Hello,

We build assembly lines for makers of miniature circuit breakers. We need a test station that stands in the line between assembly and packing. It gives every breaker the instantaneous trip test, switches it on and off five times, and takes failures out of the stream. We expect to install 20 a year.

The breakers have one pole and neutral, type C, 6 to 63 A. They are 78 mm long, 66 mm high and 36 mm wide, weigh 0.2 kg, and follow DIN 43880 for a 35 mm rail. They arrive standing on their rail side, terminals to left and right, and leave the same way, 915 mm above the floor. They may queue, so allow 50 N on the track. We need one tested every 10 s.

The trip test is a 50 Hz current of 5 or 10 times the rating, so 30 to 630 A. At 5 times the breaker must hold for 0.1 s; at 10 times it must open within 0.1 s. The station keeps up to five rejects, also with its supplies off, and then stops.

There is a 230 V, 16 A socket and air at 0.6 MPa. The halls are dry and reach 40 °C.

The station may take 1,700 mm along the line and be 1,500 mm high. It must pass an 1,100 mm doorway and weigh at most 200 kg, so that two people can roll it into place.

Breakers come and go without a pause, with the guarding shut. No stroke that a hand can reach may press with more than 150 N. Operators watch the tests, and must be able to stop the station from their own place and from the infeed. Our customers' fitters change worn contacts themselves, without undoing any wiring.

We build it in our own special-machinery shop. For these numbers we make no moulds or dies, and two fitters assemble each station with hand tools.

Regards

---

## What the line fixes

The breaker, its 915 mm travel height and the 10 s pace are given. Three load cases follow:

- **Track:** 50 N of stopped breakers on running belts.
- **Test current:** 630 A at 4 V is 2.5 kVA, or 2,520 / 230 = 11 A from the socket.
- **Hands:** breakers pass with the guard shut, so the guard has open ends.

An opening that passes a breaker also passes an arm. ISO 13857 asks for 850 mm of reach behind such an opening, and two tunnels of that length would use up the whole 1,700 mm. So I let hands in, keep the strokes weak, and enclose the strong clamps.

## Layout choices

| Question | Chosen | Rejected, and why |
|---|---|---|
| Where to test | Lifted 82 mm off the belts into a pocket | On the belts: they rub on, and a 2 N breaker can't resist a push on its handle |
| Stations | Two, 320 mm apart | One: heavy electrodes and light probes would need the same terminals |
| Track | Two 16 mm belts, 58 mm apart | One wide belt: no lift can rise through it |
| Rejects | Pushed up into a stack | Side chute: another kind of drive, while a third lift shares all its parts with the other two |
| Table | 15 mm aluminium, 0.97 × 1.2 × 0.015 m × 2,700 = 47 kg | Steel: 137 kg of the 200 |

Breakers pass an escapement, the trip station, the on/off station and the reject lift, in that order.

## Stopping a breaker without tipping it

Belts with fabric on both faces slip under a stopped breaker at a friction of about 0.2. The stop pins and the stop finger catch it 32 mm above the belts. It would tip only at a friction above 18 / 32 = 0.56. At the trip station the gate's toe reaches down to between 9 and 19 mm above the belts.

The nest is 38 mm wide and rises through the 42 mm between the belts. Its tongue enters the breaker's rail slot. A funnel under each bridge squares the breaker up; the window leaves 0.7 mm a side, and the pocket's roof lies 0.3 mm above the shoulders.

## 630 A into a terminal

A copper electrode slides in a laminate holder and meets the terminal with a spring behind it. The spring gives 30 N as fitted and 42 N after 4 mm of travel. A 50 mm² cable fixed to the electrode would disturb that force. The cable therefore ends on a separate copper shoe, and a 50 mm bore cylinder presses the shoe onto the electrode once it has landed. That is 0.5 × π × 25² = 982 N, and the force closes within the carriage. No current needs the spring or the rails.

Pulses last 0.12 s. Every 10 s, 630 A then averages 630 × √(0.12 / 10) = 69 A rms, which is light for 50 mm².

A programmable source, a zero-crossing thyristor and a transformer make the pulse. An air-driven contactor opens the secondary between pulses, so a thyristor that fails shorted puts no current on the electrodes while they move.

Under the hood, the 982 N clamps are the strokes that a hand must not reach. A guard plugs the slot where each cable leaves. Its mouth is 14 mm round an 11 mm cable, so at most 3 mm stays open.

The contactor closes with 402 N below the table, where the frame is open. That is 252 N more than a hand may meet, so a screwed cover shuts its stroke in. The cover is open only toward the contactor's board and the control tray, and its edges lie within 3 mm of them. The cables enter the tray's back inside it.

## Moving the handle

At the on/off station a fork moves the handle to 28 of its 30 degrees each way, and the breaker's toggle does the rest. The fork runs on two 8 mm rods in ball bushes, and its outward stroke ends on a locked M6 screw. The handle pushes back 24 mm below the cylinder's axis, and the screw 26 mm beside it. Over about 30 mm of bush the screw makes 98 × 26 / 30 = 85 N, against a rating of 431 N.

After a trip the handle must be free to fall. A separate finger stands clear during the pulse and then recloses the breaker.

## What each axis needs and has

| Axis | Needs | Has |
|---|---|---|
| Belts | (10 + 10 N) × 0.03 m = 0.6 N m, plus belt bending | 5.2 N m from 40 W through 25:1 |
| Test lifts | under 10 N | 121 N at 0.15 MPa |
| Reject lift | 1.2 kg, 12 N, plus nest and pawls | 121 N |
| Electrode slides | 42 N plus friction | 121 N |
| Probe slides | two probes, 20 N | 126 N at 0.2 MPa |
| Fork, closing finger | handle force, to be measured | 98 N, 126 N |
| Stop pins, finger; gate | a few newtons | 100 N; 39 N |
| Contactor | contact pressure, to be tested | 402 N |

## Rejects that stay put

The lift pushes a failed breaker past two sprung pawls, which swing back under it. The stack rests on them without air or power. A sensor sees the fifth breaker and stops the belts. Good breakers pass underneath.

## Pieces for twenty stations a year

With no moulds or dies, nearly every shape comes from bar, plate, profile or sheet.

| Pieces | Material | Process, and what it asks |
|---|---|---|
| Frame | 6063-T6 slotted profile | Sawn, legs and sill also drilled; threads in the cores, slot nuts elsewhere |
| Table, feet, gland plate | 6061-T6 | Laser-cut, then drilled in a jig |
| Bridges, side plates, brackets | 6061-T6 | Milled; internal corners are rounded or relieved |
| Posts, pillars, pulleys | 6061-T6 | Turned |
| Pawls, take-up blocks | S235 | Milled; sawn from flat bar |
| Nests, pockets, end guides, stop finger | Acetal | Milled; kind to the breaker's case |
| Electrode holders, drive blocks | Phenolic laminate | Milled; they insulate the test loop |
| Electrodes, shoes, contacts | Copper | Milled; the screwed tips and pads are turned and silver-plated |
| Hood | Acrylic, 5 mm | Laser-cut, bent hot |
| Covers of contactor and mains gear | Polycarbonate, 2 mm | Cut out, folded |
| Console; control tray | DC01; galvanised DX51D | Laser-cut, folded |

Cylinders, ball rails, bearings, belts, gear motor, sensors and switchgear are bought.

## Hoses, cables and building order

Seventeen cylinders run from one valve terminal under the table, by 4 mm hoses with a meter-out valve at each port. The mains gear sits on a tray between two uprights, shut in by a gland plate and a clear cover.

The fitters bolt up the frame and table, hang the contactor and tray, then the lifts. The conveyor is built on the bench and set down whole, and the motor follows; both bridges are then built and set down in the same way. Spigots on the posts place each bridge over its lift. Wiring, the contactor's cover, console and hood come last.

A worn electrode tip unscrews with a 7 mm spanner while its slide is back. The other contacts carry leads, which would have to come off if the wired piece itself wore. So a screwed pad or a plug-in probe takes the wear:

- **Shoes:** once the hood is off, four M5 screws free the clamp plate, which lifts off with its cylinder, shoe and cable. The shoe clears the riser after 51 mm. The cable's ends are then 263 mm apart, and it has 290 mm between them. A 17 mm spanner changes the pad.
- **Contactor:** with the cover off, the same spanner changes both pads. Their studs are 7.5 mm long and come out within the 8 mm gap.
- **Spring probes:** they pull out of their sockets, which keep the leads.

## Check against the brief

| Target | Verdict |
|---|---|
| One breaker in 10 s | 320 mm of travel 1.9 s, lift up and down 1.1 s, probes 0.4 s, ten fork strokes 2.0 s: 5.4 s of motion. Valve delays to be tested |
| 30 to 630 A, 0.1 s limits | Source and 0.12 s pulse suit. At 630 A the loop may have 4 / 630 = 6.3 mΩ; at 60 A for a 6 A breaker, 67 mΩ. To be tested |
| 230 V, 16 A | Met: 11 A for the pulse, 0.4 A for the motor and 100 / 230 = 0.4 A for the 24 V supply make 12 A |
| Air at 0.6 MPa | Met: the cylinders take 0.5 MPa at most |
| 50 N on the track | Met: 0.6 N m plus belt bending, from a drive that gives 5.2 N m |
| Five rejects, held without supplies | Met: 5 × 66 = 330 mm of breakers stand in the 340 mm between pawls and cap, and the pawls rest their 10 N on the stands |
| 1,700 long, 1,500 high, 1,100 doorway | Met: 1,541, 1,340 and 972 mm |
| 200 kg, rolled by two | 165 kg estimated, on four castors; to be weighed |
| 915 mm travel height | Met: table 845 + belts 70 |
| 40 °C | To be tested for the gear behind its cover. The track stays flat: from 20 °C its acetal strips are squeezed by 87 × 10⁻⁶ × 20 = 0.17 %; the wear strip bows at 0.82 × (12 / 165)² = 0.43 % between screws, and the guide strip, which can only lift, at 3.3 × (6 / 160)² = 0.46 % |
| 150 N within reach | Met: 126 N at most; the clamps' 982 N and the contactor's 402 N are shut in |
| Stops at both places, tests in view | Met: one emergency stop beside the console and one at the infeed, and either cuts the belts and the air; the acrylic hood leaves the tests in sight |
| Contacts changed without unwiring | Met: tips and pads unscrew, probes pull out, and every lead stays on |

The points where the belts run onto their pulleys need fixed guards, and this need is **missed**. The drive head is open from below, and a hand also gets in from above, through the 42 mm between the belts. It has to be worked out how guards can close both ways and still pass the belts, the lifts and the take-up's 15 mm of travel.

The bridges' windows, the pockets and the magazine fit only 36 mm breakers; another width needs new ones.

The model that follows doesn't have the belt guards yet, and can't be released without them.

design.py (build123d, millimetres) builds the pieces and their assembly, and ends with product, the parts list, where each made piece names the folder of its shop programs. Its other words: bodies: what moves as one, the first standing still; joins: how the copies of a body hold; joints: a tree, each at 0 in the pose drawn; after: joints that move first; stops: copies that meet at the end of a range; couples: gears, screws, belts and cables; springs: their two ends; cables: drawn only; order: each copy with the way it comes from, and how far; show: about six seconds of the product at work; carries: the load of its use; yearly: how many are made in a year; spec: the ratings, loads, sizes and flows of such a product; drives: what moves each axis; tools: tool points with their payload. Part 1 of 5:

FILE: design.py
"""Test station for miniature circuit breakers: instantaneous trip test, five on/off operations, reject magazine.

x = 0 is the middle of the track and y = 0 the discharge end of the table. Breakers run toward -y on two belts.
"Front" is the console side (-x), "rear" the other.
"""
import math
from collections import defaultdict
from contextlib import contextmanager

from build123d import *


# ---------------------------------------------------------------- screw holes
PITCH = {3: 0.5, 4: 0.7, 5: 0.8, 6: 1, 8: 1.25}
CLEARANCE = {3: 3.4, 4: 4.5, 5: 5.5, 6: 6.6, 8: 9}
COUNTERBORE = {3: 6.5, 4: 8, 5: 10, 6: 11, 8: 14}
CLINCH_HOLE = {3: 4.2, 4: 5.4}
LEAD_IN = 0.5
WASHER_T, WASHER_SEAT = 1.6, 17  # under M8 heads in laminate
DOWEL_D, DOWEL_L, DOWEL_SEAT, DOWEL_SINK = 4, 10, 3.97, 7.5  # stop pins, against which rails and brackets are pushed
PORT_G18, PORT_PITCH = 9.73, 0.907  # G1/8 air port


def corners(a, b):
    return [(i * a, j * b) for i in (-1, 1) for j in (-1, 1)]


def shifted(spots, a, b=0):
    return [(u + a, v + b) for u, v in spots]


def both_sides(spots):
    return [(side * u, v) for side in (-1, 1) for u, v in spots]


# ---------------------------------------------------------------- frame and table
PROFILE = 40
SLOT_W, SLOT_LIP, SLOT_INSIDE, SLOT_DEEP, CORE_D = 8.2, 4.5, 20, 12.2, 6.8  # 40 series, slot 8, core for M8
TABLE_Z, TABLE_T = 845, 15
TABLE_FRONT, TABLE_REAR = -435, 535
TABLE_L = 1200
CASTOR_H, CASTOR_INSET, CASTOR_HOLES = 83, 63, corners(28.5, 28.5)
CASTOR_PLATE, CASTOR_PLATE_T = 100, 12
CASTOR_PLATE_SCREWS = [(65, PROFILE / 2), (PROFILE / 2, 65)]
FRAME_Z, FRAME_TOP = CASTOR_H + CASTOR_PLATE_T, TABLE_Z - TABLE_T
LEG_L = FRAME_TOP - FRAME_Z
CROSS_RAIL_L = TABLE_REAR - TABLE_FRONT - 2 * PROFILE
LONG_RAIL_L = TABLE_L - 2 * PROFILE
LEG_X = (TABLE_FRONT + PROFILE / 2, TABLE_REAR - PROFILE / 2)
LEG_Y = (PROFILE / 2, TABLE_L - PROFILE / 2)
RAIL_Z = (FRAME_Z + PROFILE / 2, FRAME_TOP - PROFILE / 2)
BOLT_SINK, CORE_THREAD = 13, 22  # frame bolts seat on the profile's core
UPRIGHT_X, UPRIGHT_L = -103, LEG_L - PROFILE
UPRIGHT_Y = (300, 1000)
UPRIGHT_CORES = [(-PROFILE / 2, 0), (PROFILE / 2, 0)]
TABLE_SCREWS_Y, TABLE_SCREWS_X = (130, 600, 1070), (-250, 350)
BRACKET_HOLE, BRACKET_WALL = 22, 6  # cast corner brackets

# ---------------------------------------------------------------- the workpiece, and the stations along the track
BREAKER_L, BREAKER_SHOULDER, BREAKER_H, BREAKER_NOSE = 78, 47, 66, 45  # DIN 43880 outline
BREAKER_W, POLE_Y, RAIL_SLOT_H = 36, 9, 7  # two modules of 18
RAIL_SLOT_W, RAIL_MOUTH, RAIL_HOOK_H = 35.4, 32.4, 1.5  # for a 35 mm rail (EN 60715); hook and latch narrow its mouth
TERMINAL_X, TERMINAL_Z = 35, 23
HANDLE_PIVOT, HANDLE_R, HANDLE_THROW = (-6, 0, 56), 19, 60
REJECT_Y, SWITCH_Y, TRIP_Y, ESCAPEMENT_Y = 140, 470, 790, 1050
STATIONS = (REJECT_Y, SWITCH_Y, TRIP_Y)
ELECTRODE_Y = TRIP_Y + POLE_Y  # the electrodes meet the protected pole

# ---------------------------------------------------------------- conveyor; heights from the table's top
BELT_TOP, BELT_X, BELT_W, BELT_T = 70, 29, 16, 2
PULLEY_D, PULLEY_FLANGE_D, PULLEY_W, PULLEY_FLANGE = 58, 61, 19, 1
PULLEY_Z = BELT_TOP - BELT_T - PULLEY_D / 2
HEAD, TAIL = (-230, PULLEY_Z), (1240, PULLEY_Z)  # y and z of each pulley
TAKE_UP, DRIVE, SNUB = (-175, -10), (-205, -67), (-45, -10)
BEARING_BORE, BEARING_D, BEARING_W = 15, 35, 11  # 6202
BEARING_SEAT = 34.99  # M7, which leaves the bearing its play; shoulder and circlip locate it
BEARING_X = BELT_X - BEARING_W / 2
CLIP_GROOVE_D, CLIP_GROOVE_W = 37, 1.6  # DIN 472, 35 x 1.5
AXLE_D, JOURNAL_D = 18, 14.98
SHAFT_D, SHAFT_FROM, SHAFT_TO = 17, -112, 90
HUB_D, HUB_L, SET_SCREW_Z = 38, 19, 11
HUB_X = BELT_X - PULLEY_W / 2 - HUB_L
KEY_W, KEY_L, KEY_SINK = 5, 16, 3  # DIN 6885 A 5 x 5 x 16
KEYS = [(-102, 135), (-12, 135), (12, 45)]  # x, and the angle from the top toward the discharge end
FOOT_L, FOOT_W, FOOT_T, FOOT_SCREW_X = 180, 40, 6, 80
FOOT_Y = (260, 620, 1130)
BEAM_X, BEAM_W, BEAM_H, BEAM_FROM, BEAM_TO = 50, 20, 65, -260, 1270
BEAM_IN, BEAM_OUT = BEAM_X - BEAM_W / 2, BEAM_X + BEAM_W / 2
SPACER_D = 15
BEAM_SPACERS = [(85, 29), (660, 29), (1180, 29)]
WEAR_W, WEAR_H, WEAR_FROM, WEAR_TO = 20, 12, -190, 1200
WEAR_Z = BELT_TOP - BELT_T - WEAR_H / 2
WEAR_SCREWS_Y = range(-170, 1200, 165)  # close enough to keep the acetal flat when it warms
GUIDE_W, GUIDE_T, GUIDE_X = 20, 6, 49.5
GUIDE_SCREWS_Y = range(-215, 1270, 160)  # as close as the wear strip's, and between them
GUIDE_TOP = FOOT_T + BEAM_H + GUIDE_T
SIDE_T = 12
SIDE_OUT = BEAM_OUT + SIDE_T
SIDE_FROM, SIDE_TO, SIDE_NOTCH = -270, 65, -225
SIDE_BOTTOM = {-1: -138, 1: -113}
SIDE_SCREWS = [(-150, 38), (-50, 45), (45, 38)]
TIES = [(-238, -98), (-30, -98)]
TAKE_UP_TRAVEL, TAKE_UP_BLOCK_H, TAKE_UP_BLOCK_T, TAKE_UP_SCREW, JACK_SCREW_L = 15, 50, 8, 19, 70
FLANGE_L, FLANGE_W, FLANGE_BOLTS = 71, 46, both_sides([(28, 0)])  # KFL003: bolts 56 apart
MOTOR, MOTOR_OFFSET = 90, 18
MOTOR_BOLT_CIRCLE = 104
MOTOR_BOLTS = shifted(corners(*[MOTOR_BOLT_CIRCLE / 2 * math.cos(math.radians(45))] * 2), 0, -MOTOR_OFFSET)
MOTOR_SPACERS, MOTOR_SPACER_L = shifted(corners(52, 24), 0, -MOTOR_OFFSET), 70
MOTOR_PLATE_W, MOTOR_PLATE_T, MOTOR_PLATE_TOP, MOTOR_PLATE_BOTTOM = 124, 12, 29, -71
MOTOR_X = -SIDE_OUT - MOTOR_SPACER_L - MOTOR_PLATE_T
MOTOR_GLAND, MOTOR_CABLE_D, CLAMPED_AT, CABLE_CLAMP_H = (-100, 48, -80), 7, 15, 10  # its cable and the clamps on it
GUARD_T, GUARD_SCREWS = 5, [(MOTOR_PLATE_T / 2, -24), (MOTOR_PLATE_T / 2, 24)]

# ---------------------------------------------------------------- compact cylinders and lifts
COMPACT, COMPACT_BOSS, COMPACT_BASE, COMPACT_HOLES = 44, 6, 35, corners(17, 17)  # bore 32; its length is base + stroke
ROD_OUT = 7
LIFT_STROKE, LIFT_ROD_OUT, REJECT_LIFTED = 85, 17, 38
LIFT_PLATE_T, NEST_L, NEST_W, NEST_H = 8, 38, 34, 57
NEST_TONGUE, NEST_TONGUE_H = RAIL_MOUTH - 0.6, 2.5  # enters between the breaker's hook and latch
NEST_SCREWS = [(-10, -10), (10, 10)]
LIFT_RODS, GUIDE_ROD_D, LIFT_ROD_L = [(-13, 36), (13, 36)], 8, 110
BUSH_D, BUSH_L, BUSH_GRIP, BUSH_FLANGE_D, BUSH_FLANGE_T = 12, 16, 0.04, 16, 2  # s7 in H7, pressed in up to its flange

# ---------------------------------------------------------------- bridges; heights from the deck, their top
POST_D, POST_L, POST_FLATS, POST_FLAT_L = 20, 147, 17, 10
POST_SEAT, POST_PLAY, POST_SPIGOT_L, POST_THREAD = 12, 0.05, 6, 24  # spigots locate each bridge over its lift
BRIDGE_T, BRIDGE_CORNER = 15, 10
DECK_Z = TABLE_Z + POST_L + BRIDGE_T
SWITCH_BRIDGE = (213, -62, 78)  # half width, from and to along the track
SWITCH_POSTS = both_sides([(193, -44), (193, 60)])
TRIP_BRIDGE = (233, -140, 70)
TRIP_POSTS = both_sides([(213, -120), (213, 50)])
WINDOW, WINDOW_RELIEF = (BREAKER_L + 1.4, BREAKER_W + 1.4), 3.5
WINDOW_CORNERS = corners(WINDOW[0] / 2, WINDOW[1] / 2 - WINDOW_RELIEF)
RAMP_W, RAMP_L, FUNNEL_ANGLE = 3, 8, 60  # lead-ins that square a skewed breaker up
FUNNEL_R = WINDOW_RELIEF + RAMP_W
FUNNEL_H = FUNNEL_R / math.tan(math.radians(FUNNEL_ANGLE / 2))
CONTACT_Z = 13  # height of the lifted breaker's terminals
BREAKER_LIFT = DECK_Z + CONTACT_Z - TERMINAL_Z - TABLE_Z - BELT_TOP
POCKET_X, POCKET_L, POCKET_W, POCKET_H = 24, 24, 70, 43
POCKET_PLAY, POCKET_ROOF = 1, 37.3  # the pocket is wider than the window, which guides the breaker
POCKET_SCREWS = [(12, -28), (12, 28)]
WALL_L, WALL_T, WALL_H, WALL_SCREWS = 46, 12, 20, [(-9, 0), (9, 0)]
WALL_Y = BREAKER_W / 2 + POCKET_PLAY + WALL_T / 2

# ---------------------------------------------------------------- trip station; the carriage's x runs outward from its clamp
SLIDE_STROKE, SLIDE_Z = 25, 46
SLIDE_BRACKET_X, SLIDE_BRACKET_T, SLIDE_BRACKET_W, SLIDE_BRACKET_H = 210, 12, 70, 68
SLIDE_BRACKET_SCREWS = [(6, -26), (6, 0), (6, 26)]
BUFFERS = [(-28, 43), (28, 43)]
CLAMP_X, CLAMP_BODY, CLAMP_L, CLAMP_STROKE, CLAMP_HOLES = 141, 62, 48, 10, corners(24, 24)
RAIL_X, RAIL_Y, RAIL_L, RAIL_W, RAIL_H = 135, 32, 100, 12, 13  # MGN12H
RAIL_SCREWS = [(x, 0) for x in (-37.5, -12.5, 12.5, 37.5)]
RAIL_DOWELS = both_sides([(25, (RAIL_W + DOWEL_D) / 2)])
RUNNER_X, RUNNER_W, RUNNER_HOLES = 9, 27, corners(10, 10)
CARRIAGE_W, CARRIAGE_NOSE, CARRIAGE_BACK = 94, -66, 37
HOLDER_KEEL, HOLDER_KEEL_W, HOLDER_TOP = 3, 34, 25
CHANNEL_Z, ELECTRODE_W, ELECTRODE_PLAY = 8, 12, 0.2
ELECTRODE_TIP, ELECTRODE_NOSE, ELECTRODE_END, ELECTRODE_LAND, ELECTRODE_GIVE = -85, -64, 24, 8, 5
TIP_D, TIP_L, TIP_STUD, TIP_POINT_D, TIP_POINT_L, TIP_FLATS, TIP_FLAT_Z = 8, ELECTRODE_NOSE - ELECTRODE_TIP, 10, 6, 6, 7, (3, 12)
ELECTRODE_GAP = CLAMP_X + ELECTRODE_TIP - TERMINAL_X
KEEPER_X, KEEPER_W, KEEPER_T, KEEPER_SCREWS = (-58, -26), 10, 8, [(0, -12), (0, 12)]
SPRING_Z, SPRING_D, SPRING_WIRE, SPRING_FITTED, SPRING_FREE, SPRING_SEAT = 17.5, 8, 1.1, 30, 40, 6
CARRIAGE_Z, CARRIAGE_T, RISER_H, CLAMP_PLATE_T = HOLDER_TOP + KEEPER_T, 15, 27, 10
RISER_Z = CARRIAGE_Z + CARRIAGE_T
CLAMP_PLATE_Z, CLAMP_PLATE_BACK = RISER_Z + RISER_H, 59
RISER_SCREWS, EDGE_THREADS = corners(28, 38), both_sides([(19, CLAMP_PLATE_T / 2)])
DRIVE_BLOCK_T, DRIVE_BLOCK_Z = 17, (9, 63)
DRIVE_BLOCK_SCREWS = both_sides([(32, 19), (22, 40.5)])
CONTACT_GAP = 8  # shoes and contactor close with 2 of their stroke in hand, so the pistons press on the copper
SHOE_L, SHOE_W, SHOE_H = 25, 20, 36  # with its pad
PAD_D, PAD_H, PAD_FLATS, PAD_STUD, PAD_THREAD = 20, 5, 17, 7.5, 8  # the stud comes out within the contactor's gap
PAD_RELIEF_D, PAD_RELIEF_L = 4.7, 1.5
SHOE_Z = CHANNEL_Z + ELECTRODE_LAND + CONTACT_GAP
LUG_T, INSULATOR_H, JOINT_L = 3, 15, 20
LUG_MOUTH = (0, 40, 7)
LUG_CABLE_Z = SHOE_Z + SHOE_H + LUG_MOUTH[2]
LUG_GUARD_Z = LUG_CABLE_Z - CONTACT_GAP / 2  # the cable leaves at the middle of its stroke
LUG_GUARD_W, LUG_GUARD_H, LUG_GUARD_T, LUG_GUARD_SPIGOT, LUG_GUARD_PLAY = 52, (-18, 24), 7, 3, 0.2
SNOUT_D, SNOUT_L, SNOUT_BORE, SNOUT_END, SNOUT_MOUTH, SNOUT_CHAMFER = 26, 40, 20, 4, 14, 0.7  # no finger passes beside the cable (ISO 13857)
RISER_SLOT = SHOE_L + 0.6
END_STOP, END_STOP_Z = (31, 42), 19
STOP_SCREWS = [(0, -8), (0, 8)]

# ---------------------------------------------------------------- twin-rod cylinders, probes and closing finger
TWIN_L, TWIN_W, TWIN_H, TWIN_STROKE, TWIN_PLATE_T, TWIN_GAP = 97, 62, 25, 30, 10, 2
TWIN_SCREWS = [(x, y) for x in (35, 58) for y in (-26.5, 26.5)]  # from the front face
TWIN_PORTS, TWIN_SIDE_HOLES, TWIN_TOOL_Y = (42.5, 89), (27.5, 66), 23
TWIN_REACH = TWIN_STROKE + TWIN_GAP + TWIN_PLATE_T
PROBE_CYLINDER_X, PROBE_HOLDER_T = 135, 12
CLOSER_X, CLOSER_Y, CLOSER_Z = -67, -100, 43
SHELF_T, SHELF_FROM, SHELF_TO = 5, 20, 75
PILLAR_D, PILLARS = 10, [(x, y) for x in (33, 56) for y in (-14, 14)]
ARM_T, FINGER_L, FINGER_Z, FINGER_H = 10, 11.5, 57, 11
FINGER_Y = -POLE_Y - CLOSER_Y
CLOSER_RAIL, CLOSER_RUNNER_X = (-65, -66), -52  # a ball rail takes the moment of the offset finger
SADDLE_BACK, SADDLE_T, SADDLE_WALL, SADDLE_TOP, SADDLE_SCREWS = -15, 7, 12, CLOSER_Z - 1, both_sides([(7, 35)])
SADDLE_FRONT = CLOSER_X + TWIN_REACH - CLOSER_RUNNER_X

# ---------------------------------------------------------------- on/off station
FORK_STROKE, FORK_Z = 30, 81
FORK_BRACKET_X, FORK_BRACKET_T, FORK_BRACKET_H, FORK_BRACKET_Y = 62, 8, 98, (-32, 58)
FORK_BRACKET_SCREWS = [(4, -26), (4, 26)]
GUSSET_L, GUSSET_T, GUSSET_Y, GUSSET_FLAT, GUSSET_SCREWS = 50, 10, 42, 22, (22, 38)
FORK_GUIDE_L, FORK_GUIDE_W, FORK_GUIDE_H, FORK_GUIDE = 50, 30, 45, (39, 75.5)
FORK_RODS, FORK_GUIDE_SCREWS, FORK_ROD_L = [(0, -10.5), (0, 10.5)], [(-11, 0), (11, 0)], 85
BALL_BUSH_D, BALL_BUSH_L, BALL_BUSH_SEAT = 15, 45, 15.05  # LM8LUU
FORK_PLATE_X, FORK_PLATE_T, FORK_PLATE_TOP = 3, 8, 103
# The prongs' lower edges push the handle's stem to 28 of its 30 degrees each way; its toggle does the rest
FORK_GAP, FORK_PRONG, FORK_W, FORK_H, FORK_SCREWS = (-3.5, 21.5), 5, 28, 15, [(7, -9), (7, 9)]
FORK_STOP = (-54, 26)
HANDLE_EYE = (2, 45)  # looks down on the path of a handle that is on

# ---------------------------------------------------------------- stops
FINGER_STROKE, FINGER_STOP_Y, FINGER_AXIS_Z, FINGER_BAR_Z = 15, -26, -21, -8  # heights from the bridge's underside
FINGER_BRACKET_X, FINGER_BRACKET_T, FINGER_BAR_D, FINGER_BAR_BORE, FINGER_BAR_L = -79, 12, 6, 6.1, 92
STOP_FINGER_L, STOP_BACK = 19, 41  # finger and pins wait this far from the middle
HANGER_SCREWS = [(0, -11.5), (0, 11.5)]
GATE_STROKE, GATE_BAR, GATE_TOP, GATE_AXIS_Z, GATE_PLAY = 10, 12, -5, -25, 0.1
GATE_END, GATE_DOG = 155, (66, 76)
GATE_TOE, GATE_TOE_H = GUIDE_TOP + 2 - POST_L, 10  # 9 above the belts, where they cannot tip a breaker over it
GATE_Y = -POLE_Y - BREAKER_W / 2 - GATE_BAR / 2
GATE_PAD_X, GATE_PAD_L, GATE_BRACKET_X, GATE_CYLINDER_X, GATE_CYLINDER_L = 97, 50, 139, 85, 37
PIN_STROKE, PIN_Z, PIN_CYLINDER_X, PIN_D, PIN_L = 10, 102, 75, 10, 16
PIN_Y = -BREAKER_W / 2 - PIN_D / 2
ESCAPEMENT_PINS = (PIN_Y, BREAKER_W)  # one stops the first breaker, the other holds the second
STAND_Z, STAND_SCREWS = 12, [(-22, 28), (22, 28)]
BACKING_W, BACKING_H = 36, 14  # the hold pin presses the breaker on this pad
BACKING_SCREWS = shifted(both_sides([(8, 0)]), ESCAPEMENT_PINS[1], PIN_Z + BACKING_H / 2)

# ---------------------------------------------------------------- reject magazine; heights from the table's top
MAGAZINE_Z, MAGAZINE_W = 202, 78
CHEEK_L, CHEEK_T, CHEEK_H = 35, 10, 77
CHEEK_SCREWS_Z = (20, 55)
LINER_L, LINER_T, LINER_SCREWS = 20, 9, [(14, 11), (6, 40), (7, 70)]
LINER_Y = BREAKER_W / 2 + 0.5 + LINER_T / 2
CHEEK_X, CHEEK_Y = BEAM_OUT - CHEEK_L, LINER_Y + (LINER_T + CHEEK_T) / 2
STACK_Z = 143  # the stack rests here, and the handles of good breakers pass under its rail slot
PAWL_PIVOT, PAWL_R, PAWL_W, PAWL_NOSE, PAWL_TAIL, PAWL_TAIL_W, PAWL_SWING = (66, 122), 5, 10, 31, (12, 23), 3, 20
END_GUIDE_X, END_GUIDE_Z, END_GUIDE_W, END_GUIDE_SCREWS = BREAKER_L / 2 + 0.6, 162, 30, both_sides([(10, 180)])
PAWL_PIN_D, PAWL_PIN_SEAT, PAWL_BORE, PAWL_PIN_L, SPRING_POST_Z = 6, 5.97, 6.1, 60, 196
MAGAZINE_BASE, MAGAZINE_BASE_SCREWS = (118, 84, 15), corners(50, CHEEK_Y)
MAGAZINE_ROD_D, MAGAZINE_ROD_L, MAGAZINE_RODS = 10, 266, corners(31, 26)
MAGAZINE_CAP, CAP_WINDOW = (108, 76, 12), (42, 22)  # the top handle rises into the window
MAGAZINE_HOLDS, ROD_FLAT, ROD_FLAT_L = 5, 4, 14
FULL_EYE_Z = STACK_Z + (MAGAZINE_HOLDS - 1) * BREAKER_H + BREAKER_SHOULDER / 2 - MAGAZINE_Z - MAGAZINE_BASE[2]  # up its rod

# ---------------------------------------------------------------- sensors
SENSOR_POST, SENSOR_POST_D, SENSOR_POST_L, SENSOR_HOLES_Z = (99, 70), 12, 117, (86, 111.4)
EYE_X, EYE_SCREWS = 54, [(0, -9), (0, 9)]
EYES_Y = (SWITCH_Y, TRIP_Y, ESCAPEMENT_Y + 75)
EYE_Z = GUIDE_TOP + 6

# ---------------------------------------------------------------- hood and console
HOOD_X, HOOD_H, HOOD_T, HOOD_FOOT, HOOD_BEND = 247.5, 280, 5, 50, 5
HOOD_FROM, HOOD_TO = 370, 970
HOOD_MOUTH = (102, 185)
HOOD_SLOT_W, HOOD_SLOT_H, FILLER_H = 70, 268, 180  # the slide cylinders pass the walls
HOOD_WINDOW = (58, 200, -70, 38)  # x from, to, y from, to: the clamp cylinders pass the roof, with room for a finger at both ends of their travel
HOOD_SCREW_X, HOOD_SCREWS_Y = 277, (400, 720, 940)
CONSOLE_D, CONSOLE_FRONT_H, CONSOLE_SLOPE, CONSOLE_W, CONSOLE_Y = 236, 45, 25, 300, 45
CONSOLE_BACK_H = CONSOLE_FRONT_H + CONSOLE_D * math.tan(math.radians(CONSOLE_SLOPE))
SHEET, SHEET_GAP = 1.5, 0.5
CONSOLE_SCREWS, CONSOLE_WAY = shifted(corners(75, 120), 135, CONSOLE_W / 2), (190, 200)
LID_SCREWS, CONSOLE_WAY_D = [(60, 12), (240, 12)], 44
SCREEN_AT, SCREEN_CUT = (165, CONSOLE_W / 2), (138, 192)  # up the slope and across; 7 inch panel
SCREEN_STUDS = corners(SCREEN_CUT[0] / 2 - 10, SCREEN_CUT[1] / 2 + 7)
BUTTONS, BUTTON_HOLE = [(55, 90), (55, 150), (55, 210)], 22.5  # IEC 60947-5-1 panel hole
BOX, BOX_H, BOX_SCREWS = 68, 53, [(0, -41), (0, 41)]  # housings of the stop buttons and the main switch
EMERGENCY_AT, MAIN_SWITCH_AT = {"near stop": (-333, 395), "far stop": (-285, 1060)}, (-333, 560)  # beside the console and at the infeed
HOOD_SWITCH_AT, HOOD_SWITCH_SCREWS, HOOD_MAGNET_Z = (-220, HOOD_TO + 10), [(-11, 0), (11, 0)], 25

# ---------------------------------------------------------------- air contactor; heights from the board's lower edge
BOARD_Z, BOARD_H, BOARD_W, BOARD_T = 139, 240, 100, 20
BOARD_SCREWS = [(0, 30), (0, 232)]
SHELF_Z, CONTACTOR_SHELF_T, CONTACTOR_DEPTH, CONTACTOR_STROKE = 54, 12, 45, 10
CONTACTOR_GUSSET_H, CONTACTOR_GUSSET_Y, CONTACTOR_GUSSET_SCREWS = 42, 32, (-24, -9)
CONTACT_X, CONTACT_W, CONTACT_L, CONTACT_LUG_Y = 16, 28, 80, 42
CONTACT_SCREWS = [(0, -17), (0, 17)]
CONTACT_INSULATOR_Z, CONTACT_INSULATOR_H, MOVING_CONTACT_H, FIXED_CONTACT_H, ANVIL_H = 123, 20, 22, 15, 30
MOVING_CONTACT_Z = CONTACT_INSULATOR_Z + CONTACT_INSULATOR_H
FIXED_CONTACT_Z = MOVING_CONTACT_Z + MOVING_CONTACT_H + 2 * PAD_H + CONTACT_GAP
ANVIL_Z, ANVIL_SCREWS = FIXED_CONTACT_Z + FIXED_CONTACT_H, [(-7, 12), (7, 12)]
PAD_X = 4  # the pads lie toward the cylinder's axis
CONTACTOR_COVER = ((-19, 67), (-148, 54), (59, 247))  # x, y and z, from and to: round the board, the shelf and the cables' ways into the tray
CONTACTOR_PILLARS = [(40, 88), (-40, 88), (40, 232)]

# ---------------------------------------------------------------- control tray; along the track and up from its middle
TRAY_H, TRAY_T, TRAY_FLANGE, TRAY_Z, TRAY_PLAY = 600, 2, 71.5, 460, 1  # shims take up the play at the far upright
TRAY_W = UPRIGHT_Y[1] - UPRIGHT_Y[0] - PROFILE - TRAY_PLAY
TRAY_X, TRAY_Y = UPRIGHT_X - PROFILE + 4, (sum(UPRIGHT_Y) - TRAY_PLAY) / 2
TRAY_SCREWS_V, TRAY_WAY_D = (-250, 250), 30
TRAY_WAYS = {"moving contact": (-225, -185), "fixed contact": (-225, -116), "hoses": (-255, -232)}
DIN_V, DIN_L, DIN_SCREWS, DEVICE_H = 45, 600, (-290, 0, 290), 90
VALVES_AT, VALVE_COUNT, VALVE_PITCH, VALVE_SCREWS = (-55, 235), 17, 12.5, [(-122, 0), (122, 0)]
SENSOR_BOX_AT, SENSOR_WAYS, SENSOR_BOX_SCREWS = (205, 245), 40, [(-94, 0), (94, 0)]
SOURCE_AT, SOURCE_SIZE, SOURCE_SCREWS = (-78, -108), (222, 130, 68), corners(118, 45)
TRANSFORMER_AT, TRANSFORMER_R, TRANSFORMER_SCREWS = (190, -195), 100, corners(85, 85)
THYRISTOR_AT, THYRISTOR_SIZE, THYRISTOR_SCREWS = (225, -62), (38, 45, 28), [(-24, 0), (24, 0)]
CT_AT, CT_SCREWS = (68, -185), [(0, -36), (0, 36)]
TIMER_AT, TIMER_SIZE, TIMER_HOLES, TIMER_STANDOFF, TIMER_T = (115, -66), (110, 60), corners(50, 25), 10, 1.6
TIMER_TERMINALS = {"supply": (-36, 23), "signals": (-15, 23), "bus": (11, 23), "gate": (35, 23), "current": (0, -23)}
EARTH_AT, TABLE_EARTH, FRAME_EARTH_Z = (-222, 225), (-110, 375), 775
GLAND_PLATE_V, GLAND_PLATE_W = (140, 150), TRAY_W - 2 * TRAY_T - 1  # the roof over the mains gear
GLAND_PLATE_SCREWS = [(u, sum(GLAND_PLATE_V) / 2) for u in (-280, 0, 200)]
GLAND_D, SMALL_GLAND_D, TRIPLE_LANES = 20, 12, [(-2.6, -1.5), (2.6, -1.5), (0, 3)]
ENTRIES = {  # the glands in that roof: along the tray, and out from its face
    "Cable gland": {"front shoe": (-310, 52), "main switch": (-250, 46), "motor": (-195, 46), "rear shoe": (310, 50)},
    "Triple gland": {"contactor": (-310, 18), "buttons": (155, 44)},
    "Small gland": {"earth": (-222, 18), "valves": (40, 31), "near stop": (78, 18), "far stop": (78, 46), "hood": (98, 18), "dump valve": (98, 46),
                    "panel": (124, 44), "inputs": (230, 20), "more inputs": (273, 20)},
}
ENTRY = {name: at for glands in ENTRIES.values() for name, at in glands.items()}
COVER_V, COVER_W, COVER_H, COVER_T, COVER_BEND = (-TRAY_H / 2 - 3, GLAND_PLATE_V[1]), TRAY_W - 1, 74.5, 2, 3
COVER_PILLARS = [(-270, -275), (310, -275), (-260, -60), (280, -60)]
COVER_SCREWS = COVER_PILLARS + GLAND_PLATE_SCREWS
COVER_VENTS = [(u, v) for u in (-120, -30, 190) for v in (-280, -270, -260, -250)] + [(u, v) for u in (-120, -30, 190) for v in (100, 110, 120)]
RAIL_DEVICES = {  # place along the rail, width, depth
    "Mains inlet": (-268, 54, 72), "Main breaker": (-222.5, 36, 72), "Motor breaker": (-186, 36, 72), "Source breaker": (-149.5, 36, 72), "Earth terminal": (-112, 36, 60),
    "Motor contactor": (-69, 45, 72), "Test contactor": (-22, 45, 72), "Power supply": (38, 70, 58), "Safety relay": (88, 23, 72), "PLC": (177, 150, 66), "Input module": (273, 40, 66),
}
AIR_UNIT_Z, AIR_UNIT_T, AIR_UNIT_SCREWS = 620, 5, both_sides([(PROFILE / 2, 66)])  # on the far upright, with nothing under its bowl

# ---------------------------------------------------------------- ways through the table for hoses and cables
SMALL_WAY, LARGE_WAY, GROMMET_WALL = 25, 35, 3
POST_WAY_X, TRACK_WAY_X = 203, SENSOR_POST[0]
WAYS = {  # x, y and the hole
    "switch front": (-POST_WAY_X, 590, LARGE_WAY), "switch rear": (POST_WAY_X, 590, LARGE_WAY),
    "trip front": (-POST_WAY_X, 898, LARGE_WAY), "trip rear": (POST_WAY_X, 898, LARGE_WAY),
    "exit front": (-TRACK_WAY_X, 165, SMALL_WAY), "exit rear": (TRACK_WAY_X, 165, SMALL_WAY),
    "switch eye": (TRACK_WAY_X, SWITCH_Y, SMALL_WAY), "trip eye": (TRACK_WAY_X, TRIP_Y, SMALL_WAY),
    "infeed": (TRACK_WAY_X, 985, SMALL_WAY), "escapement": (TRACK_WAY_X, 1085, SMALL_WAY),
    "console": (TABLE_FRONT + CONSOLE_WAY[0], CONSOLE_Y + CONSOLE_WAY[1], SMALL_WAY),
    "near stop": (EMERGENCY_AT["near stop"][0], 470, SMALL_WAY), "far stop": (-215, 1040, SMALL_WAY),
}
GLANDS = both_sides([(POST_WAY_X, 942)])  # for the two heavy cables

UP, DOWN, LEFT, RIGHT, NEAR, FAR = (0, 0, 1), (0, 0, -1), (-1, 0, 0), (1, 0, 0), (0, -1, 0), (0, 1, 0)
STANDING, HANGING = (Align.CENTER, Align.CENTER, Align.MIN), (Align.CENTER, Align.CENTER, Align.MAX)
CUT = Mode.SUBTRACT
MIDDLE = [(0, 0)]


# ================================================================ features that the pieces share
def facing(spot, out, across=None):
    """A place whose z points along out, and whose x along across."""
    return Plane(origin=spot, z_dir=out, x_dir=across or (FAR if abs(out[0]) == 1 else RIGHT)).location


def top(z, spots=MIDDLE):
    return [facing((x, y, z), UP) for x, y in spots]


def bottom(z, spots=MIDDLE):
    return [facing((x, y, z), DOWN) for x, y in spots]


def right(x, spots=MIDDLE):
    return [facing((x, y, z), RIGHT) for y, z in spots]


def left(x, spots=MIDDLE):
    return [facing((x, y, z), LEFT) for y, z in spots]


def near(y, spots=MIDDLE):
    return [facing((x, y, z), NEAR) for x, z in spots]


def far(y, spots=MIDDLE):
    return [facing((x, y, z), FAR) for x, z in spots]


def outer(side, x, spots=MIDDLE):
    return right(x, spots) if side > 0 else left(-x, spots)


def span(size):
    return size if isinstance(size, tuple) else (-size / 2, size / 2)


def block(x, y, z, mode=Mode.ADD):
    """A box; each size is (from, to), or a width about the origin."""
    ends = [span(size) for size in (x, y, z)]
    with Locations(tuple((a + b) / 2 for a, b in ends)):
        Box(*[abs(b - a) for a, b in ends], mode=mode)


def boss(d, places, length):
    with Locations(*places):
        Cylinder(d / 2, length, align=STANDING)


def bore(d, places, depth):
    with Locations(*places):
        Cylinder(d / 2, depth, align=HANGING, mode=CUT)


def drilled(d, places, depth):
    """A blind hole that ends in the drill's point."""
    bore(d, places, depth)
    with Locations(*[at * Pos(0, 0, -depth) for at in places]):
        Cone(0, d / 2, d / 2 * math.tan(math.radians(20)), align=HANGING, mode=CUT)


def tapped(m, places, depth):
    """A blind thread, drilled three pitches deeper."""
    bore(m, places, depth)
    drilled(round(m - PITCH[m], 1), places, depth + 3 * PITCH[m])


def clear(m, places, depth):
    bore(CLEARANCE[m], places, depth)


def counterbored(m, places, depth, sink=None):
    clear(m, places, depth)
    bore(COUNTERBORE[m], places, sink or m + 0.5)


def countersunk(m, places, depth):
    clear(m, places, depth)
    with Locations(*places):
        Cone(m / 2, 1.12 * m, 0.62 * m, align=HANGING, mode=CUT)  # ISO 10642 head


def reamed(d, places, depth):
    """A reamed seat, with a lead-in."""
    bore(d, places, depth)
    with Locations(*places):
        Cone(d / 2, d / 2 + LEAD_IN, LEAD_IN, align=HANGING, mode=CUT)


def dowel_seats(places):
    reamed(DOWEL_SEAT, places, DOWEL_SINK)
    drilled(DOWEL_D - 0.2, places, DOWEL_SINK + 0.5)


def outline(points):
    """A closed sketch through points (u, v), or (u, v, radius) at a round corner."""
    flat = [p[:2] for p in points]
    clockwise = sum((b[0] - a[0]) * (b[1] + a[1]) for a, b in zip(flat, flat[1:] + flat[:1])) > 0
    with BuildSketch() as sketch:
        Polygon(*(flat[::-1] if clockwise else flat), align=None)
        for u, v, radius in (p for p in points if len(p) == 3 and p[2]):
            fillet(sketch.vertices().sort_by_distance((u, v, 0))[0], radius)
    return sketch.sketch


def oblong(u, v, radius=0):
    (u0, u1), (v0, v1) = span(u), span(v)
    return [(u0, v0, radius), (u1, v0, radius), (u1, v1, radius), (u0, v1, radius)]


def clipped(u, v, c):
    """A rectangle with its corners cut off."""
    (u0, u1), (v0, v1) = span(u), span(v)
    return [(u0 + c, v0), (u1 - c, v0), (u1, v0 + c), (u1, v1 - c), (u1 - c, v1), (u0 + c, v1), (u0, v1 - c), (u0, v0 + c)]


def prism(points, along, size, mode=Mode.ADD):
    """Extrudes an outline along "x" (drawn in y, z), "y" (in x, z) or "z" (in x, y)."""
    start, end = sorted(span(size))
    plane = {"x": Plane.YZ.offset(start), "y": Plane.XZ.offset(-end), "z": Plane.XY.offset(start)}[along]
    extrude(plane * outline(points), amount=end - start, dir=plane.z_dir, mode=mode)


def turned(points):
    """Revolves an outline of (radius, z) about z."""
    revolve((Plane.XZ * outline(points)).faces(), Axis.Z)


def round_bar(d, length, edge=0.5):
    r = d / 2
    turned([(0, 0), (r - edge, 0), (r, edge), (r, length - edge), (r - edge, length), (0, length)])


def folded(points, t, r):
    """The section of a bent strip: one face runs through points, the other lies t to their left; r is the inside radius."""
    spots = [Vector(*p) for p in points]
    runs = [(b - a).normalized() for a, b in zip(spots, spots[1:])]
    one, other = [], []
    for spot, a, b in zip(spots, runs[:1] + runs, runs + runs[-1:]):
        turn = a.cross(b).Z
        inner = spot + Vector(-a.Y - b.Y, a.X + b.X) * (t / (1 + a.dot(b)))
        radii = (0, 0) if abs(turn) < 1e-6 else (r + t, r) if turn > 0 else (r, r + t)
        one.append((spot.X, spot.Y, radii[0]))
        other.append((inner.X, inner.Y, radii[1]))
    return one + other[::-1]


def breaker_window(y, z):
    """The opening that a breaker passes, with relieved corners."""
    block(WINDOW[0], (y - WINDOW[1] / 2, y + WINDOW[1] / 2), z, CUT)
    bore(2 * WINDOW_RELIEF, top(z[1], shifted(WINDOW_CORNERS, 0, y)), z[1] - z[0])


def profile_section(cells):
    """Outline, voids and cores of a slotted profile that is one or two cells wide."""
    h = PROFILE / 2
    centres = [(PROFILE * k - h * (cells - 1), 0) for k in range(cells)]
    half = [(SLOT_W / 2, h), (SLOT_W / 2, h - SLOT_LIP), (SLOT_INSIDE / 2, h - SLOT_LIP), (SLOT_INSIDE / 2, 12.5), (5.3, h - SLOT_DEEP)]
    slot = half + [(-u, v) for u, v in half[::-1]]
    points, voids = [], []
    for quarter, row in enumerate((centres[::-1], centres[:1], centres, centres[-1:])):
        c, s = round(math.cos(quarter * math.pi / 2)), round(math.sin(quarter * math.pi / 2))
        about = lambda spots, x: [(x + u * c - v * s, u * s + v * c) for u, v in spots]
        for x, _ in row:
            points += about(slot, x)
        points += about([(1 - h, h), (-h, h - 1)], row[-1][0])
        voids.append(about([(-18, 12), (-12, 12), (-12, 18), (-18, 18)], row[-1][0]))
    if cells == 2:
        side = [(7.5, -17.5), (7.5, -11), (13, -5), (13, 5), (7.5, 11), (7.5, 17.5)]
        voids.append(side + [(-u, -v) for u, v in side])
    return points, voids, centres


def profile(cells, length):
    points, voids, centres = profile_section(cells)
    prism(points, "z", (0, length))
    for void in voids:
        prism(void, "z", (0, length), CUT)
    bore(CORE_D, top(length, centres), length)


def pillar(d, length, m, depth):
    """Round bar, tapped at both ends."""
    round_bar(d, length)
    tapped(m, top(length) + bottom(0), depth)


# ================================================================ frame
def make_leg():
    with BuildPart() as leg:
        profile(1, LEG_L)
        counterbored(8, right(PROFILE / 2, [(0, z - FRAME_Z) for z in RAIL_Z]), PROFILE, BOLT_SINK)
    return leg.part


def make_cross_rail():
    with BuildPart() as rail:
        profile(1, CROSS_RAIL_L)
        bore(8, bottom(0) + top(CROSS_RAIL_L), CORE_THREAD)  # M8
    return rail.part


def make_long_rail():
    with BuildPart() as rail:
        profile(1, LONG_RAIL_L)
    return rail.part


def make_sill():
    with BuildPart() as sill:  # carries the uprights
        profile(2, LONG_RAIL_L)
        counterbored(8, far(PROFILE / 2, [(x, y - PROFILE) for x, _ in UPRIGHT_CORES for y in UPRIGHT_Y]), PROFILE, BOLT_SINK)
    return sill.part


def make_upright():
    with BuildPart() as upright:
        profile(2, UPRIGHT_L)
        bore(8, bottom(0, UPRIGHT_CORES) + top(UPRIGHT_L, UPRIGHT_CORES), CORE_THREAD)  # M8
    return upright.part


def make_castor_plate():
    with BuildPart() as plate:
        prism(oblong((0, CASTOR_PLATE), (0, CASTOR_PLATE), 3), "z", (0, CASTOR_PLATE_T))
        countersunk(8, bottom(0, CASTOR_PLATE_SCREWS), CASTOR_PLATE_T)
        bore(6, bottom(0, shifted(CASTOR_HOLES, CASTOR_INSET, CASTOR_INSET)), CASTOR_PLATE_T)  # M6
    return plate.part


FRAME_SCREWS = [(x, y) for x in LEG_X for y in TABLE_SCREWS_Y] + [(x, y) for x in TABLE_SCREWS_X for y in LEG_Y]
UPRIGHT_SCREWS = [spot for y in UPRIGHT_Y for spot in shifted(UPRIGHT_CORES, UPRIGHT_X, y)]
POSTS = shifted(SWITCH_POSTS, 0, SWITCH_Y) + shifted(TRIP_POSTS, 0, ELECTRODE_Y)
FOOT_SCREWS = both_sides([(FOOT_SCREW_X, y) for y in FOOT_Y])
HOOD_SCREWS = both_sides([(HOOD_SCREW_X, y) for y in HOOD_SCREWS_Y])
BOX_HOLES = [hole for at in (*EMERGENCY_AT.values(), MAIN_SWITCH_AT) for hole in shifted(BOX_SCREWS, *at)]
FILLER_SCREWS = [(HOOD_SCREW_X - HOOD_X, -20), (HOOD_SCREW_X - HOOD_X, 20)]


def make_table():
    with BuildPart() as table:
        prism(oblong((TABLE_FRONT, TABLE_REAR), (0, TABLE_L), 2), "z", (-TABLE_T, 0))
        for x, y, d in WAYS.values():
            bore(d, top(0, [(x, y)]), TABLE_T)
        bore(GLAND_D, top(0, GLANDS + [MAIN_SWITCH_AT]), TABLE_T)  # M20 x 1.5
        countersunk(8, top(0, FRAME_SCREWS + UPRIGHT_SCREWS), TABLE_T)
        for y in STATIONS:
            bore(14, top(0, [(0, y)]), TABLE_T)  # piston rod
            countersunk(6, top(0, shifted(COMPACT_HOLES, 0, y)), TABLE_T)
            reamed(BUSH_D, bottom(-TABLE_T, shifted(LIFT_RODS, 0, y)), TABLE_T)
        countersunk(8, bottom(-TABLE_T, POSTS), TABLE_T)
        bore(POST_SEAT, top(0, POSTS), TABLE_T)  # reamed
        clear(6, top(0, both_sides([SENSOR_POST])), TABLE_T)
        bore(6, top(0, FOOT_SCREWS), TABLE_T)  # M6
        bore(5, top(0, HOOD_SCREWS + both_sides(shifted(FILLER_SCREWS, HOOD_X, ELECTRODE_Y))), TABLE_T)  # M5
        bore(5, top(0, shifted(CONSOLE_SCREWS, TABLE_FRONT, CONSOLE_Y)), TABLE_T)  # M5
        bore(4, top(0, BOX_HOLES + shifted(HOOD_SWITCH_SCREWS, *HOOD_SWITCH_AT) + [TABLE_EARTH]), TABLE_T)  # M4
    return table.part


# ================================================================ conveyor
def make_foot():
    with BuildPart() as foot:
        prism(clipped(FOOT_L, FOOT_W, 5), "z", (0, FOOT_T))
        countersunk(6, bottom(0, both_sides([(BEAM_X, 0)])), FOOT_T)
        countersunk(6, top(FOOT_T, both_sides([(FOOT_SCREW_X, 0)])), FOOT_T)
    return foot.part


EYE_HOLES_Y = [y + v for y in EYES_Y for _, v in EYE_SCREWS]


def beam(side):
    """z = 0 is the table's top."""
    beam_top = FOOT_T + BEAM_H
    block(BEAM_W, (BEAM_FROM, BEAM_TO), (FOOT_T, beam_top))
    reamed(BEARING_BORE, outer(-side, BEAM_W / 2, [HEAD, TAIL]), BEAM_W)
    clear(6, right(BEAM_W / 2, BEAM_SPACERS), BEAM_W)
    bore(6, right(BEAM_W / 2, SIDE_SCREWS + shifted(STAND_SCREWS, REJECT_Y) + shifted(STAND_SCREWS, ESCAPEMENT_Y)), BEAM_W)  # M6
    tapped(4, outer(-side, BEAM_W / 2, [(y, WEAR_Z) for y in WEAR_SCREWS_Y]), 12)
    tapped(4, top(beam_top, [(side * (GUIDE_X - BEAM_X), y) for y in GUIDE_SCREWS_Y]), 12)
    tapped(6, bottom(FOOT_T, [(0, y) for y in FOOT_Y]), 16)


def make_front_beam():
    with BuildPart() as front:
        beam(-1)
    return front.part


def make_rear_beam():
    with BuildPart() as rear:
        beam(1)
        tapped(3, top(FOOT_T + BEAM_H, [(EYE_X - BEAM_X, y) for y in EYE_HOLES_Y]), 9)
    return rear.part


def make_wear_strip():
    with BuildPart() as strip:  # the belt's upper run slides on it
        block(WEAR_W, (WEAR_FROM, WEAR_TO), WEAR_H)
        countersunk(4, left(-WEAR_W / 2, [(y, 0) for y in WEAR_SCREWS_Y]), WEAR_W)
    return strip.part


def guide_strip(side):
    x = side * GUIDE_W / 2
    prism([(-x, BEAM_FROM), (x, BEAM_FROM), (x, BEAM_TO), (-x, BEAM_TO - GUIDE_W)], "z", (0, GUIDE_T))  # mitred at the infeed
    countersunk(4, top(GUIDE_T, [(0, y) for y in GUIDE_SCREWS_Y]), GUIDE_T)


def make_front_guide_strip():
    with BuildPart() as strip:
        guide_strip(-1)
    return strip.part


def make_rear_guide_strip():
    with BuildPart() as strip:
        guide_strip(1)
        clear(3, top(GUIDE_T, [(EYE_X - GUIDE_X, y) for y in EYE_HOLES_Y]), GUIDE_T)
    return strip.part


def make_beam_spacer():
    with BuildPart() as spacer:
        pillar(SPACER_D, 2 * BEAM_IN, 6, 15)
    return spacer.part


def make_tie_spacer():
    with BuildPart() as spacer:
        pillar(SPACER_D, 2 * BEAM_OUT, 6, 15)
    return spacer.part


def make_motor_spacer():
    with BuildPart() as spacer:
        pillar(SPACER_D, MOTOR_SPACER_L, 6, 15)
    return spacer.part


def side_plate(side):
    """z = 0 is the table's top; the tongue at the far end lies along the beam."""
    low, c, face = SIDE_BOTTOM[side], 10, SIDE_T / 2
    z, notch, slot = TAKE_UP[1], TAKE_UP_BLOCK_H / 2 + 6, BEARING_BORE / 2 + 0.05
    prism([(SIDE_FROM + c, low), (-2 - c, low), (-2, low + c), (-2, FOOT_T + 2, 6), (SIDE_TO, FOOT_T + 2), (SIDE_TO, GUIDE_TOP), (SIDE_FROM + c, GUIDE_TOP),
           (SIDE_FROM, GUIDE_TOP - c), (SIDE_FROM, z + notch), (SIDE_NOTCH, z + notch, 5.5), (SIDE_NOTCH, z - notch, 5.5), (SIDE_FROM, z - notch), (SIDE_FROM, low + c)], "x", SIDE_T)
    block(SIDE_T, (SIDE_NOTCH, TAKE_UP[0] + TAKE_UP_TRAVEL), (z - slot, z + slot), CUT)  # the take-up axle slides here
    bore(2 * slot, right(face, shifted([TAKE_UP], TAKE_UP_TRAVEL)), SIDE_T)
    tapped(5, near(SIDE_NOTCH, [(0, z - TAKE_UP_SCREW), (0, z + TAKE_UP_SCREW)]), 14)
    reamed(BEARING_BORE, outer(-side, face, [SNUB]), SIDE_T)
    bore(SHAFT_D + 2, right(face, [DRIVE]), SIDE_T)
    bore(6, right(face, shifted(FLANGE_BOLTS, *DRIVE)), SIDE_T)  # M6
    countersunk(6, outer(side, face, SIDE_SCREWS + TIES), SIDE_T)
    countersunk(8, outer(side, face, [HEAD]), SIDE_T)


def make_front_side_plate():
    with BuildPart() as plate:
        side_plate(-1)
        countersunk(6, right(SIDE_T / 2, shifted(MOTOR_SPACERS, *DRIVE)), SIDE_T)
    return plate.part


def make_rear_side_plate():
    with BuildPart() as plate:
        side_plate(1)
    return plate.part

def make_take_up_block():
    with BuildPart() as take_up:
        block(SIDE_T, TAKE_UP_BLOCK_H, (0, TAKE_UP_BLOCK_T))
        bore(6, top(TAKE_UP_BLOCK_T), TAKE_UP_BLOCK_T)  # M6, for the jack screw
        clear(5, top(TAKE_UP_BLOCK_T, [(0, -TAKE_UP_SCREW), (0, TAKE_UP_SCREW)]), TAKE_UP_BLOCK_T)
    return take_up.part


def pulley_rim(z):
    """The flanged tread, as (radius, z) from its lower face to its upper."""
    tread, flange = PULLEY_D / 2, PULLEY_FLANGE_D / 2
    return [(flange, z), (flange, z + PULLEY_FLANGE), (tread, z + PULLEY_FLANGE), (tread, z + PULLEY_W - PULLEY_FLANGE), (flange, z + PULLEY_W - PULLEY_FLANGE), (flange, z + PULLEY_W)]


IDLER_SHOULDER, IDLER_THROAT = (PULLEY_W - BEARING_W) / 2, 30


def make_idler_pulley():
    seat, groove, clip = BEARING_SEAT / 2, CLIP_GROOVE_D / 2, IDLER_SHOULDER + BEARING_W
    with BuildPart() as pulley:
        turned(pulley_rim(0) + [(seat + 0.5, PULLEY_W), (seat, PULLEY_W - 0.5), (seat, clip + CLIP_GROOVE_W), (groove, clip + CLIP_GROOVE_W), (groove, clip), (seat, clip),
                                (seat, IDLER_SHOULDER), (IDLER_THROAT / 2, IDLER_SHOULDER), (IDLER_THROAT / 2, 0)])
    return pulley.part


KEYWAY_TO = SHAFT_D / 2 + 2.3


def make_drive_pulley():
    r, length = SHAFT_D / 2, HUB_L + PULLEY_W
    with BuildPart() as pulley:
        turned([(r, 0.5), (r + 0.5, 0), (HUB_D / 2 - 0.5, 0), (HUB_D / 2, 0.5), (HUB_D / 2, HUB_L)] + pulley_rim(HUB_L) + [(r + 0.5, length), (r, length - 0.5)])
        block((0, KEYWAY_TO), KEY_W, (0, length), CUT)
        bore(6, right(HUB_D / 2, [(0, SET_SCREW_Z)]) + far(HUB_D / 2, [(0, SET_SCREW_Z)]), HUB_D / 2 - 6)  # M6
    return pulley.part


STUD_HEAD, STUD_L = 3, BEAM_OUT - BEARING_X - 0.5


def make_pulley_stud():
    r = JOURNAL_D / 2
    with BuildPart() as stud:
        turned([(0, -STUD_HEAD), (AXLE_D / 2, -STUD_HEAD), (AXLE_D / 2, 0), (r, 0), (r, STUD_L - 1), (r - 0.5, STUD_L), (0, STUD_L)])
        tapped(8, top(STUD_L), 18)
    return stud.part


def make_idler_axle():
    r = JOURNAL_D / 2
    half = [(AXLE_D / 2, BEARING_X), (r, BEARING_X), (r, SIDE_OUT - 1), (r - 0.5, SIDE_OUT), (0, SIDE_OUT)]
    with BuildPart() as axle:
        turned([(u, -z) for u, z in half[::-1]] + half)
    return axle.part


SLEEVE_BORE, AXLE_PLAY = 15.2, 0.3  # the take-up axle slides between the side plates
STUD_SLEEVE_L, AXLE_SLEEVE_L = BEAM_IN - BEARING_X - BEARING_W, BEAM_OUT - BEARING_X - BEARING_W - AXLE_PLAY


def make_stud_sleeve():
    with BuildPart() as sleeve:
        turned(oblong((SLEEVE_BORE / 2, AXLE_D / 2), (0, STUD_SLEEVE_L)))
    return sleeve.part


def make_axle_sleeve():
    with BuildPart() as sleeve:
        turned(oblong((SLEEVE_BORE / 2, AXLE_D / 2), (0, AXLE_SLEEVE_L)))
    return sleeve.part


SHAFT_PLAY = 0.02
KEY_SEATS = [Pos(0, 0, x - SHAFT_FROM) * Rot(0, 0, angle - KEYS[-1][1]) * facing((SHAFT_D / 2 - KEY_SINK, 0, 0), RIGHT, UP) for x, angle in KEYS]


def make_drive_shaft():
    with BuildPart() as shaft:
        round_bar(SHAFT_D - SHAFT_PLAY, SHAFT_TO - SHAFT_FROM)
        for seat in KEY_SEATS:
            with BuildSketch(Plane(seat)):
                SlotOverall(KEY_L, KEY_W)
            extrude(amount=KEY_W, mode=CUT)
    return shaft.part


def make_motor_plate():
    """The output shaft runs along x through the origin; the gearhead lies against x = 0."""
    with BuildPart() as plate:
        prism(clipped(MOTOR_PLATE_W, (MOTOR_PLATE_BOTTOM, MOTOR_PLATE_TOP), 3), "x", (0, MOTOR_PLATE_T))
        bore(34.2, left(0), MOTOR_PLATE_T)  # the gearhead's pilot
        countersunk(6, right(MOTOR_PLATE_T, MOTOR_BOLTS), MOTOR_PLATE_T)
        countersunk(6, left(0, MOTOR_SPACERS), MOTOR_PLATE_T)
        tapped(4, top(MOTOR_PLATE_TOP, GUARD_SCREWS), 9)
    return plate.part


def make_coupling_guard():
    with BuildPart() as guard:
        prism(clipped((0, MOTOR_PLATE_T + MOTOR_SPACER_L - 0.5), MOTOR_PLATE_W, 5), "z", (0, GUARD_T))
        countersunk(4, top(GUARD_T, GUARD_SCREWS), GUARD_T)
    return guard.part


# ================================================================ lifts
def make_lift_plate():
    with BuildPart() as plate:
        prism(clipped(NEST_L, (-NEST_W / 2, LIFT_RODS[0][1] + 9), 3), "z", (0, LIFT_PLATE_T))
        countersunk(8, top(LIFT_PLATE_T), LIFT_PLATE_T)
        counterbored(4, top(LIFT_PLATE_T, LIFT_RODS), LIFT_PLATE_T)  # the rods are tightened once they lie in their bushes
        bore(4, top(LIFT_PLATE_T, NEST_SCREWS), LIFT_PLATE_T)  # M4
    return plate.part


NEST_SINK, NEST_CHAMFER = 11.5, 1


def make_nest():
    with BuildPart() as nest:
        block(NEST_L, NEST_W, (0, NEST_H))
        block(NEST_TONGUE, NEST_W, (NEST_H, NEST_H + NEST_TONGUE_H))
        chamfer(nest.edges().group_by(Axis.Z)[-1], NEST_CHAMFER)
        counterbored(4, top(NEST_H + NEST_TONGUE_H, NEST_SCREWS), NEST_H + NEST_TONGUE_H, NEST_SINK)
    return nest.part


def make_lift_rod():
    with BuildPart() as rod:
        round_bar(GUIDE_ROD_D, LIFT_ROD_L)
        tapped(4, bottom(0), 10)
    return rod.part


# ================================================================ bridges
def make_post():
    with BuildPart() as post:
        r, spigot = POST_D / 2, (POST_SEAT - POST_PLAY) / 2
        end = [(0, -POST_SPIGOT_L), (spigot - LEAD_IN, -POST_SPIGOT_L), (spigot, LEAD_IN - POST_SPIGOT_L), (spigot, 0), (r - 0.5, 0), (r, 0.5)]
        turned(end + [(u, POST_L - z) for u, z in end[::-1]])
        tapped(8, bottom(-POST_SPIGOT_L) + top(POST_L + POST_SPIGOT_L), POST_THREAD)
        for z in (0, POST_L - POST_FLAT_L):  # spanner flats
            for side in (-1, 1):
                block(POST_D, (side * POST_FLATS / 2, side * POST_D), (z, z + POST_FLAT_L), CUT)
    return post.part


def bridge(size, posts, y):
    """A deck with its window at y, and the threads for the pocket round it."""
    prism(clipped(2 * size[0], size[1:], BRIDGE_CORNER), "z", (-BRIDGE_T, 0))
    breaker_window(y, (-BRIDGE_T, 0))
    for _, v in WINDOW_CORNERS[:2]:  # a funnel under each long side
        prism(shifted([(-FUNNEL_R, 0), (FUNNEL_R, 0), (0, FUNNEL_H)], y + v, -BRIDGE_T), "x", WINDOW[0], CUT)
    with Locations(*top(-BRIDGE_T, shifted(WINDOW_CORNERS, 0, y))):
        Cone(FUNNEL_R, 0, FUNNEL_H, align=STANDING, mode=CUT)
    countersunk(8, top(0, posts), BRIDGE_T)
    bore(POST_SEAT, top(0, posts), BRIDGE_T)  # reamed
    bore(5, top(0, both_sides(shifted(POCKET_SCREWS, POCKET_X, y))), BRIDGE_T)  # M5
    bore(4, top(0, shifted(WALL_SCREWS, 0, y - WALL_Y) + shifted(WALL_SCREWS, 0, y + WALL_Y)), BRIDGE_T)  # M4


GUSSET_FEET = [(FORK_BRACKET_X + FORK_BRACKET_T + x, GUSSET_Y) for x in GUSSET_SCREWS]
FORK_FEET = shifted(FORK_BRACKET_SCREWS, FORK_BRACKET_X) + shifted(STOP_SCREWS, *FORK_STOP)
SWITCH_DOWELS = [(FORK_BRACKET_X - DOWEL_D / 2, y) for y in (-26, 50)]


def make_switch_bridge():
    with BuildPart() as deck:
        bridge(SWITCH_BRIDGE, SWITCH_POSTS, 0)
        bore(4, top(0, both_sides(shifted(TWIN_SCREWS, PROBE_CYLINDER_X))), BRIDGE_T)  # M4
        clear(4, top(0, FORK_FEET), BRIDGE_T)
        clear(5, top(0, GUSSET_FEET), BRIDGE_T)
        dowel_seats(top(0, SWITCH_DOWELS))
        bore(5, top(0, [HANDLE_EYE]), BRIDGE_T)  # M5, for the sensor
        countersunk(4, top(0, shifted(HANGER_SCREWS, FINGER_BRACKET_X, FINGER_STOP_Y)), BRIDGE_T)
    return deck.part


RAIL_HOLES = both_sides(shifted(RAIL_SCREWS, RAIL_X, -RAIL_Y) + shifted(RAIL_SCREWS, RAIL_X, RAIL_Y)) + shifted(RAIL_SCREWS, *CLOSER_RAIL)
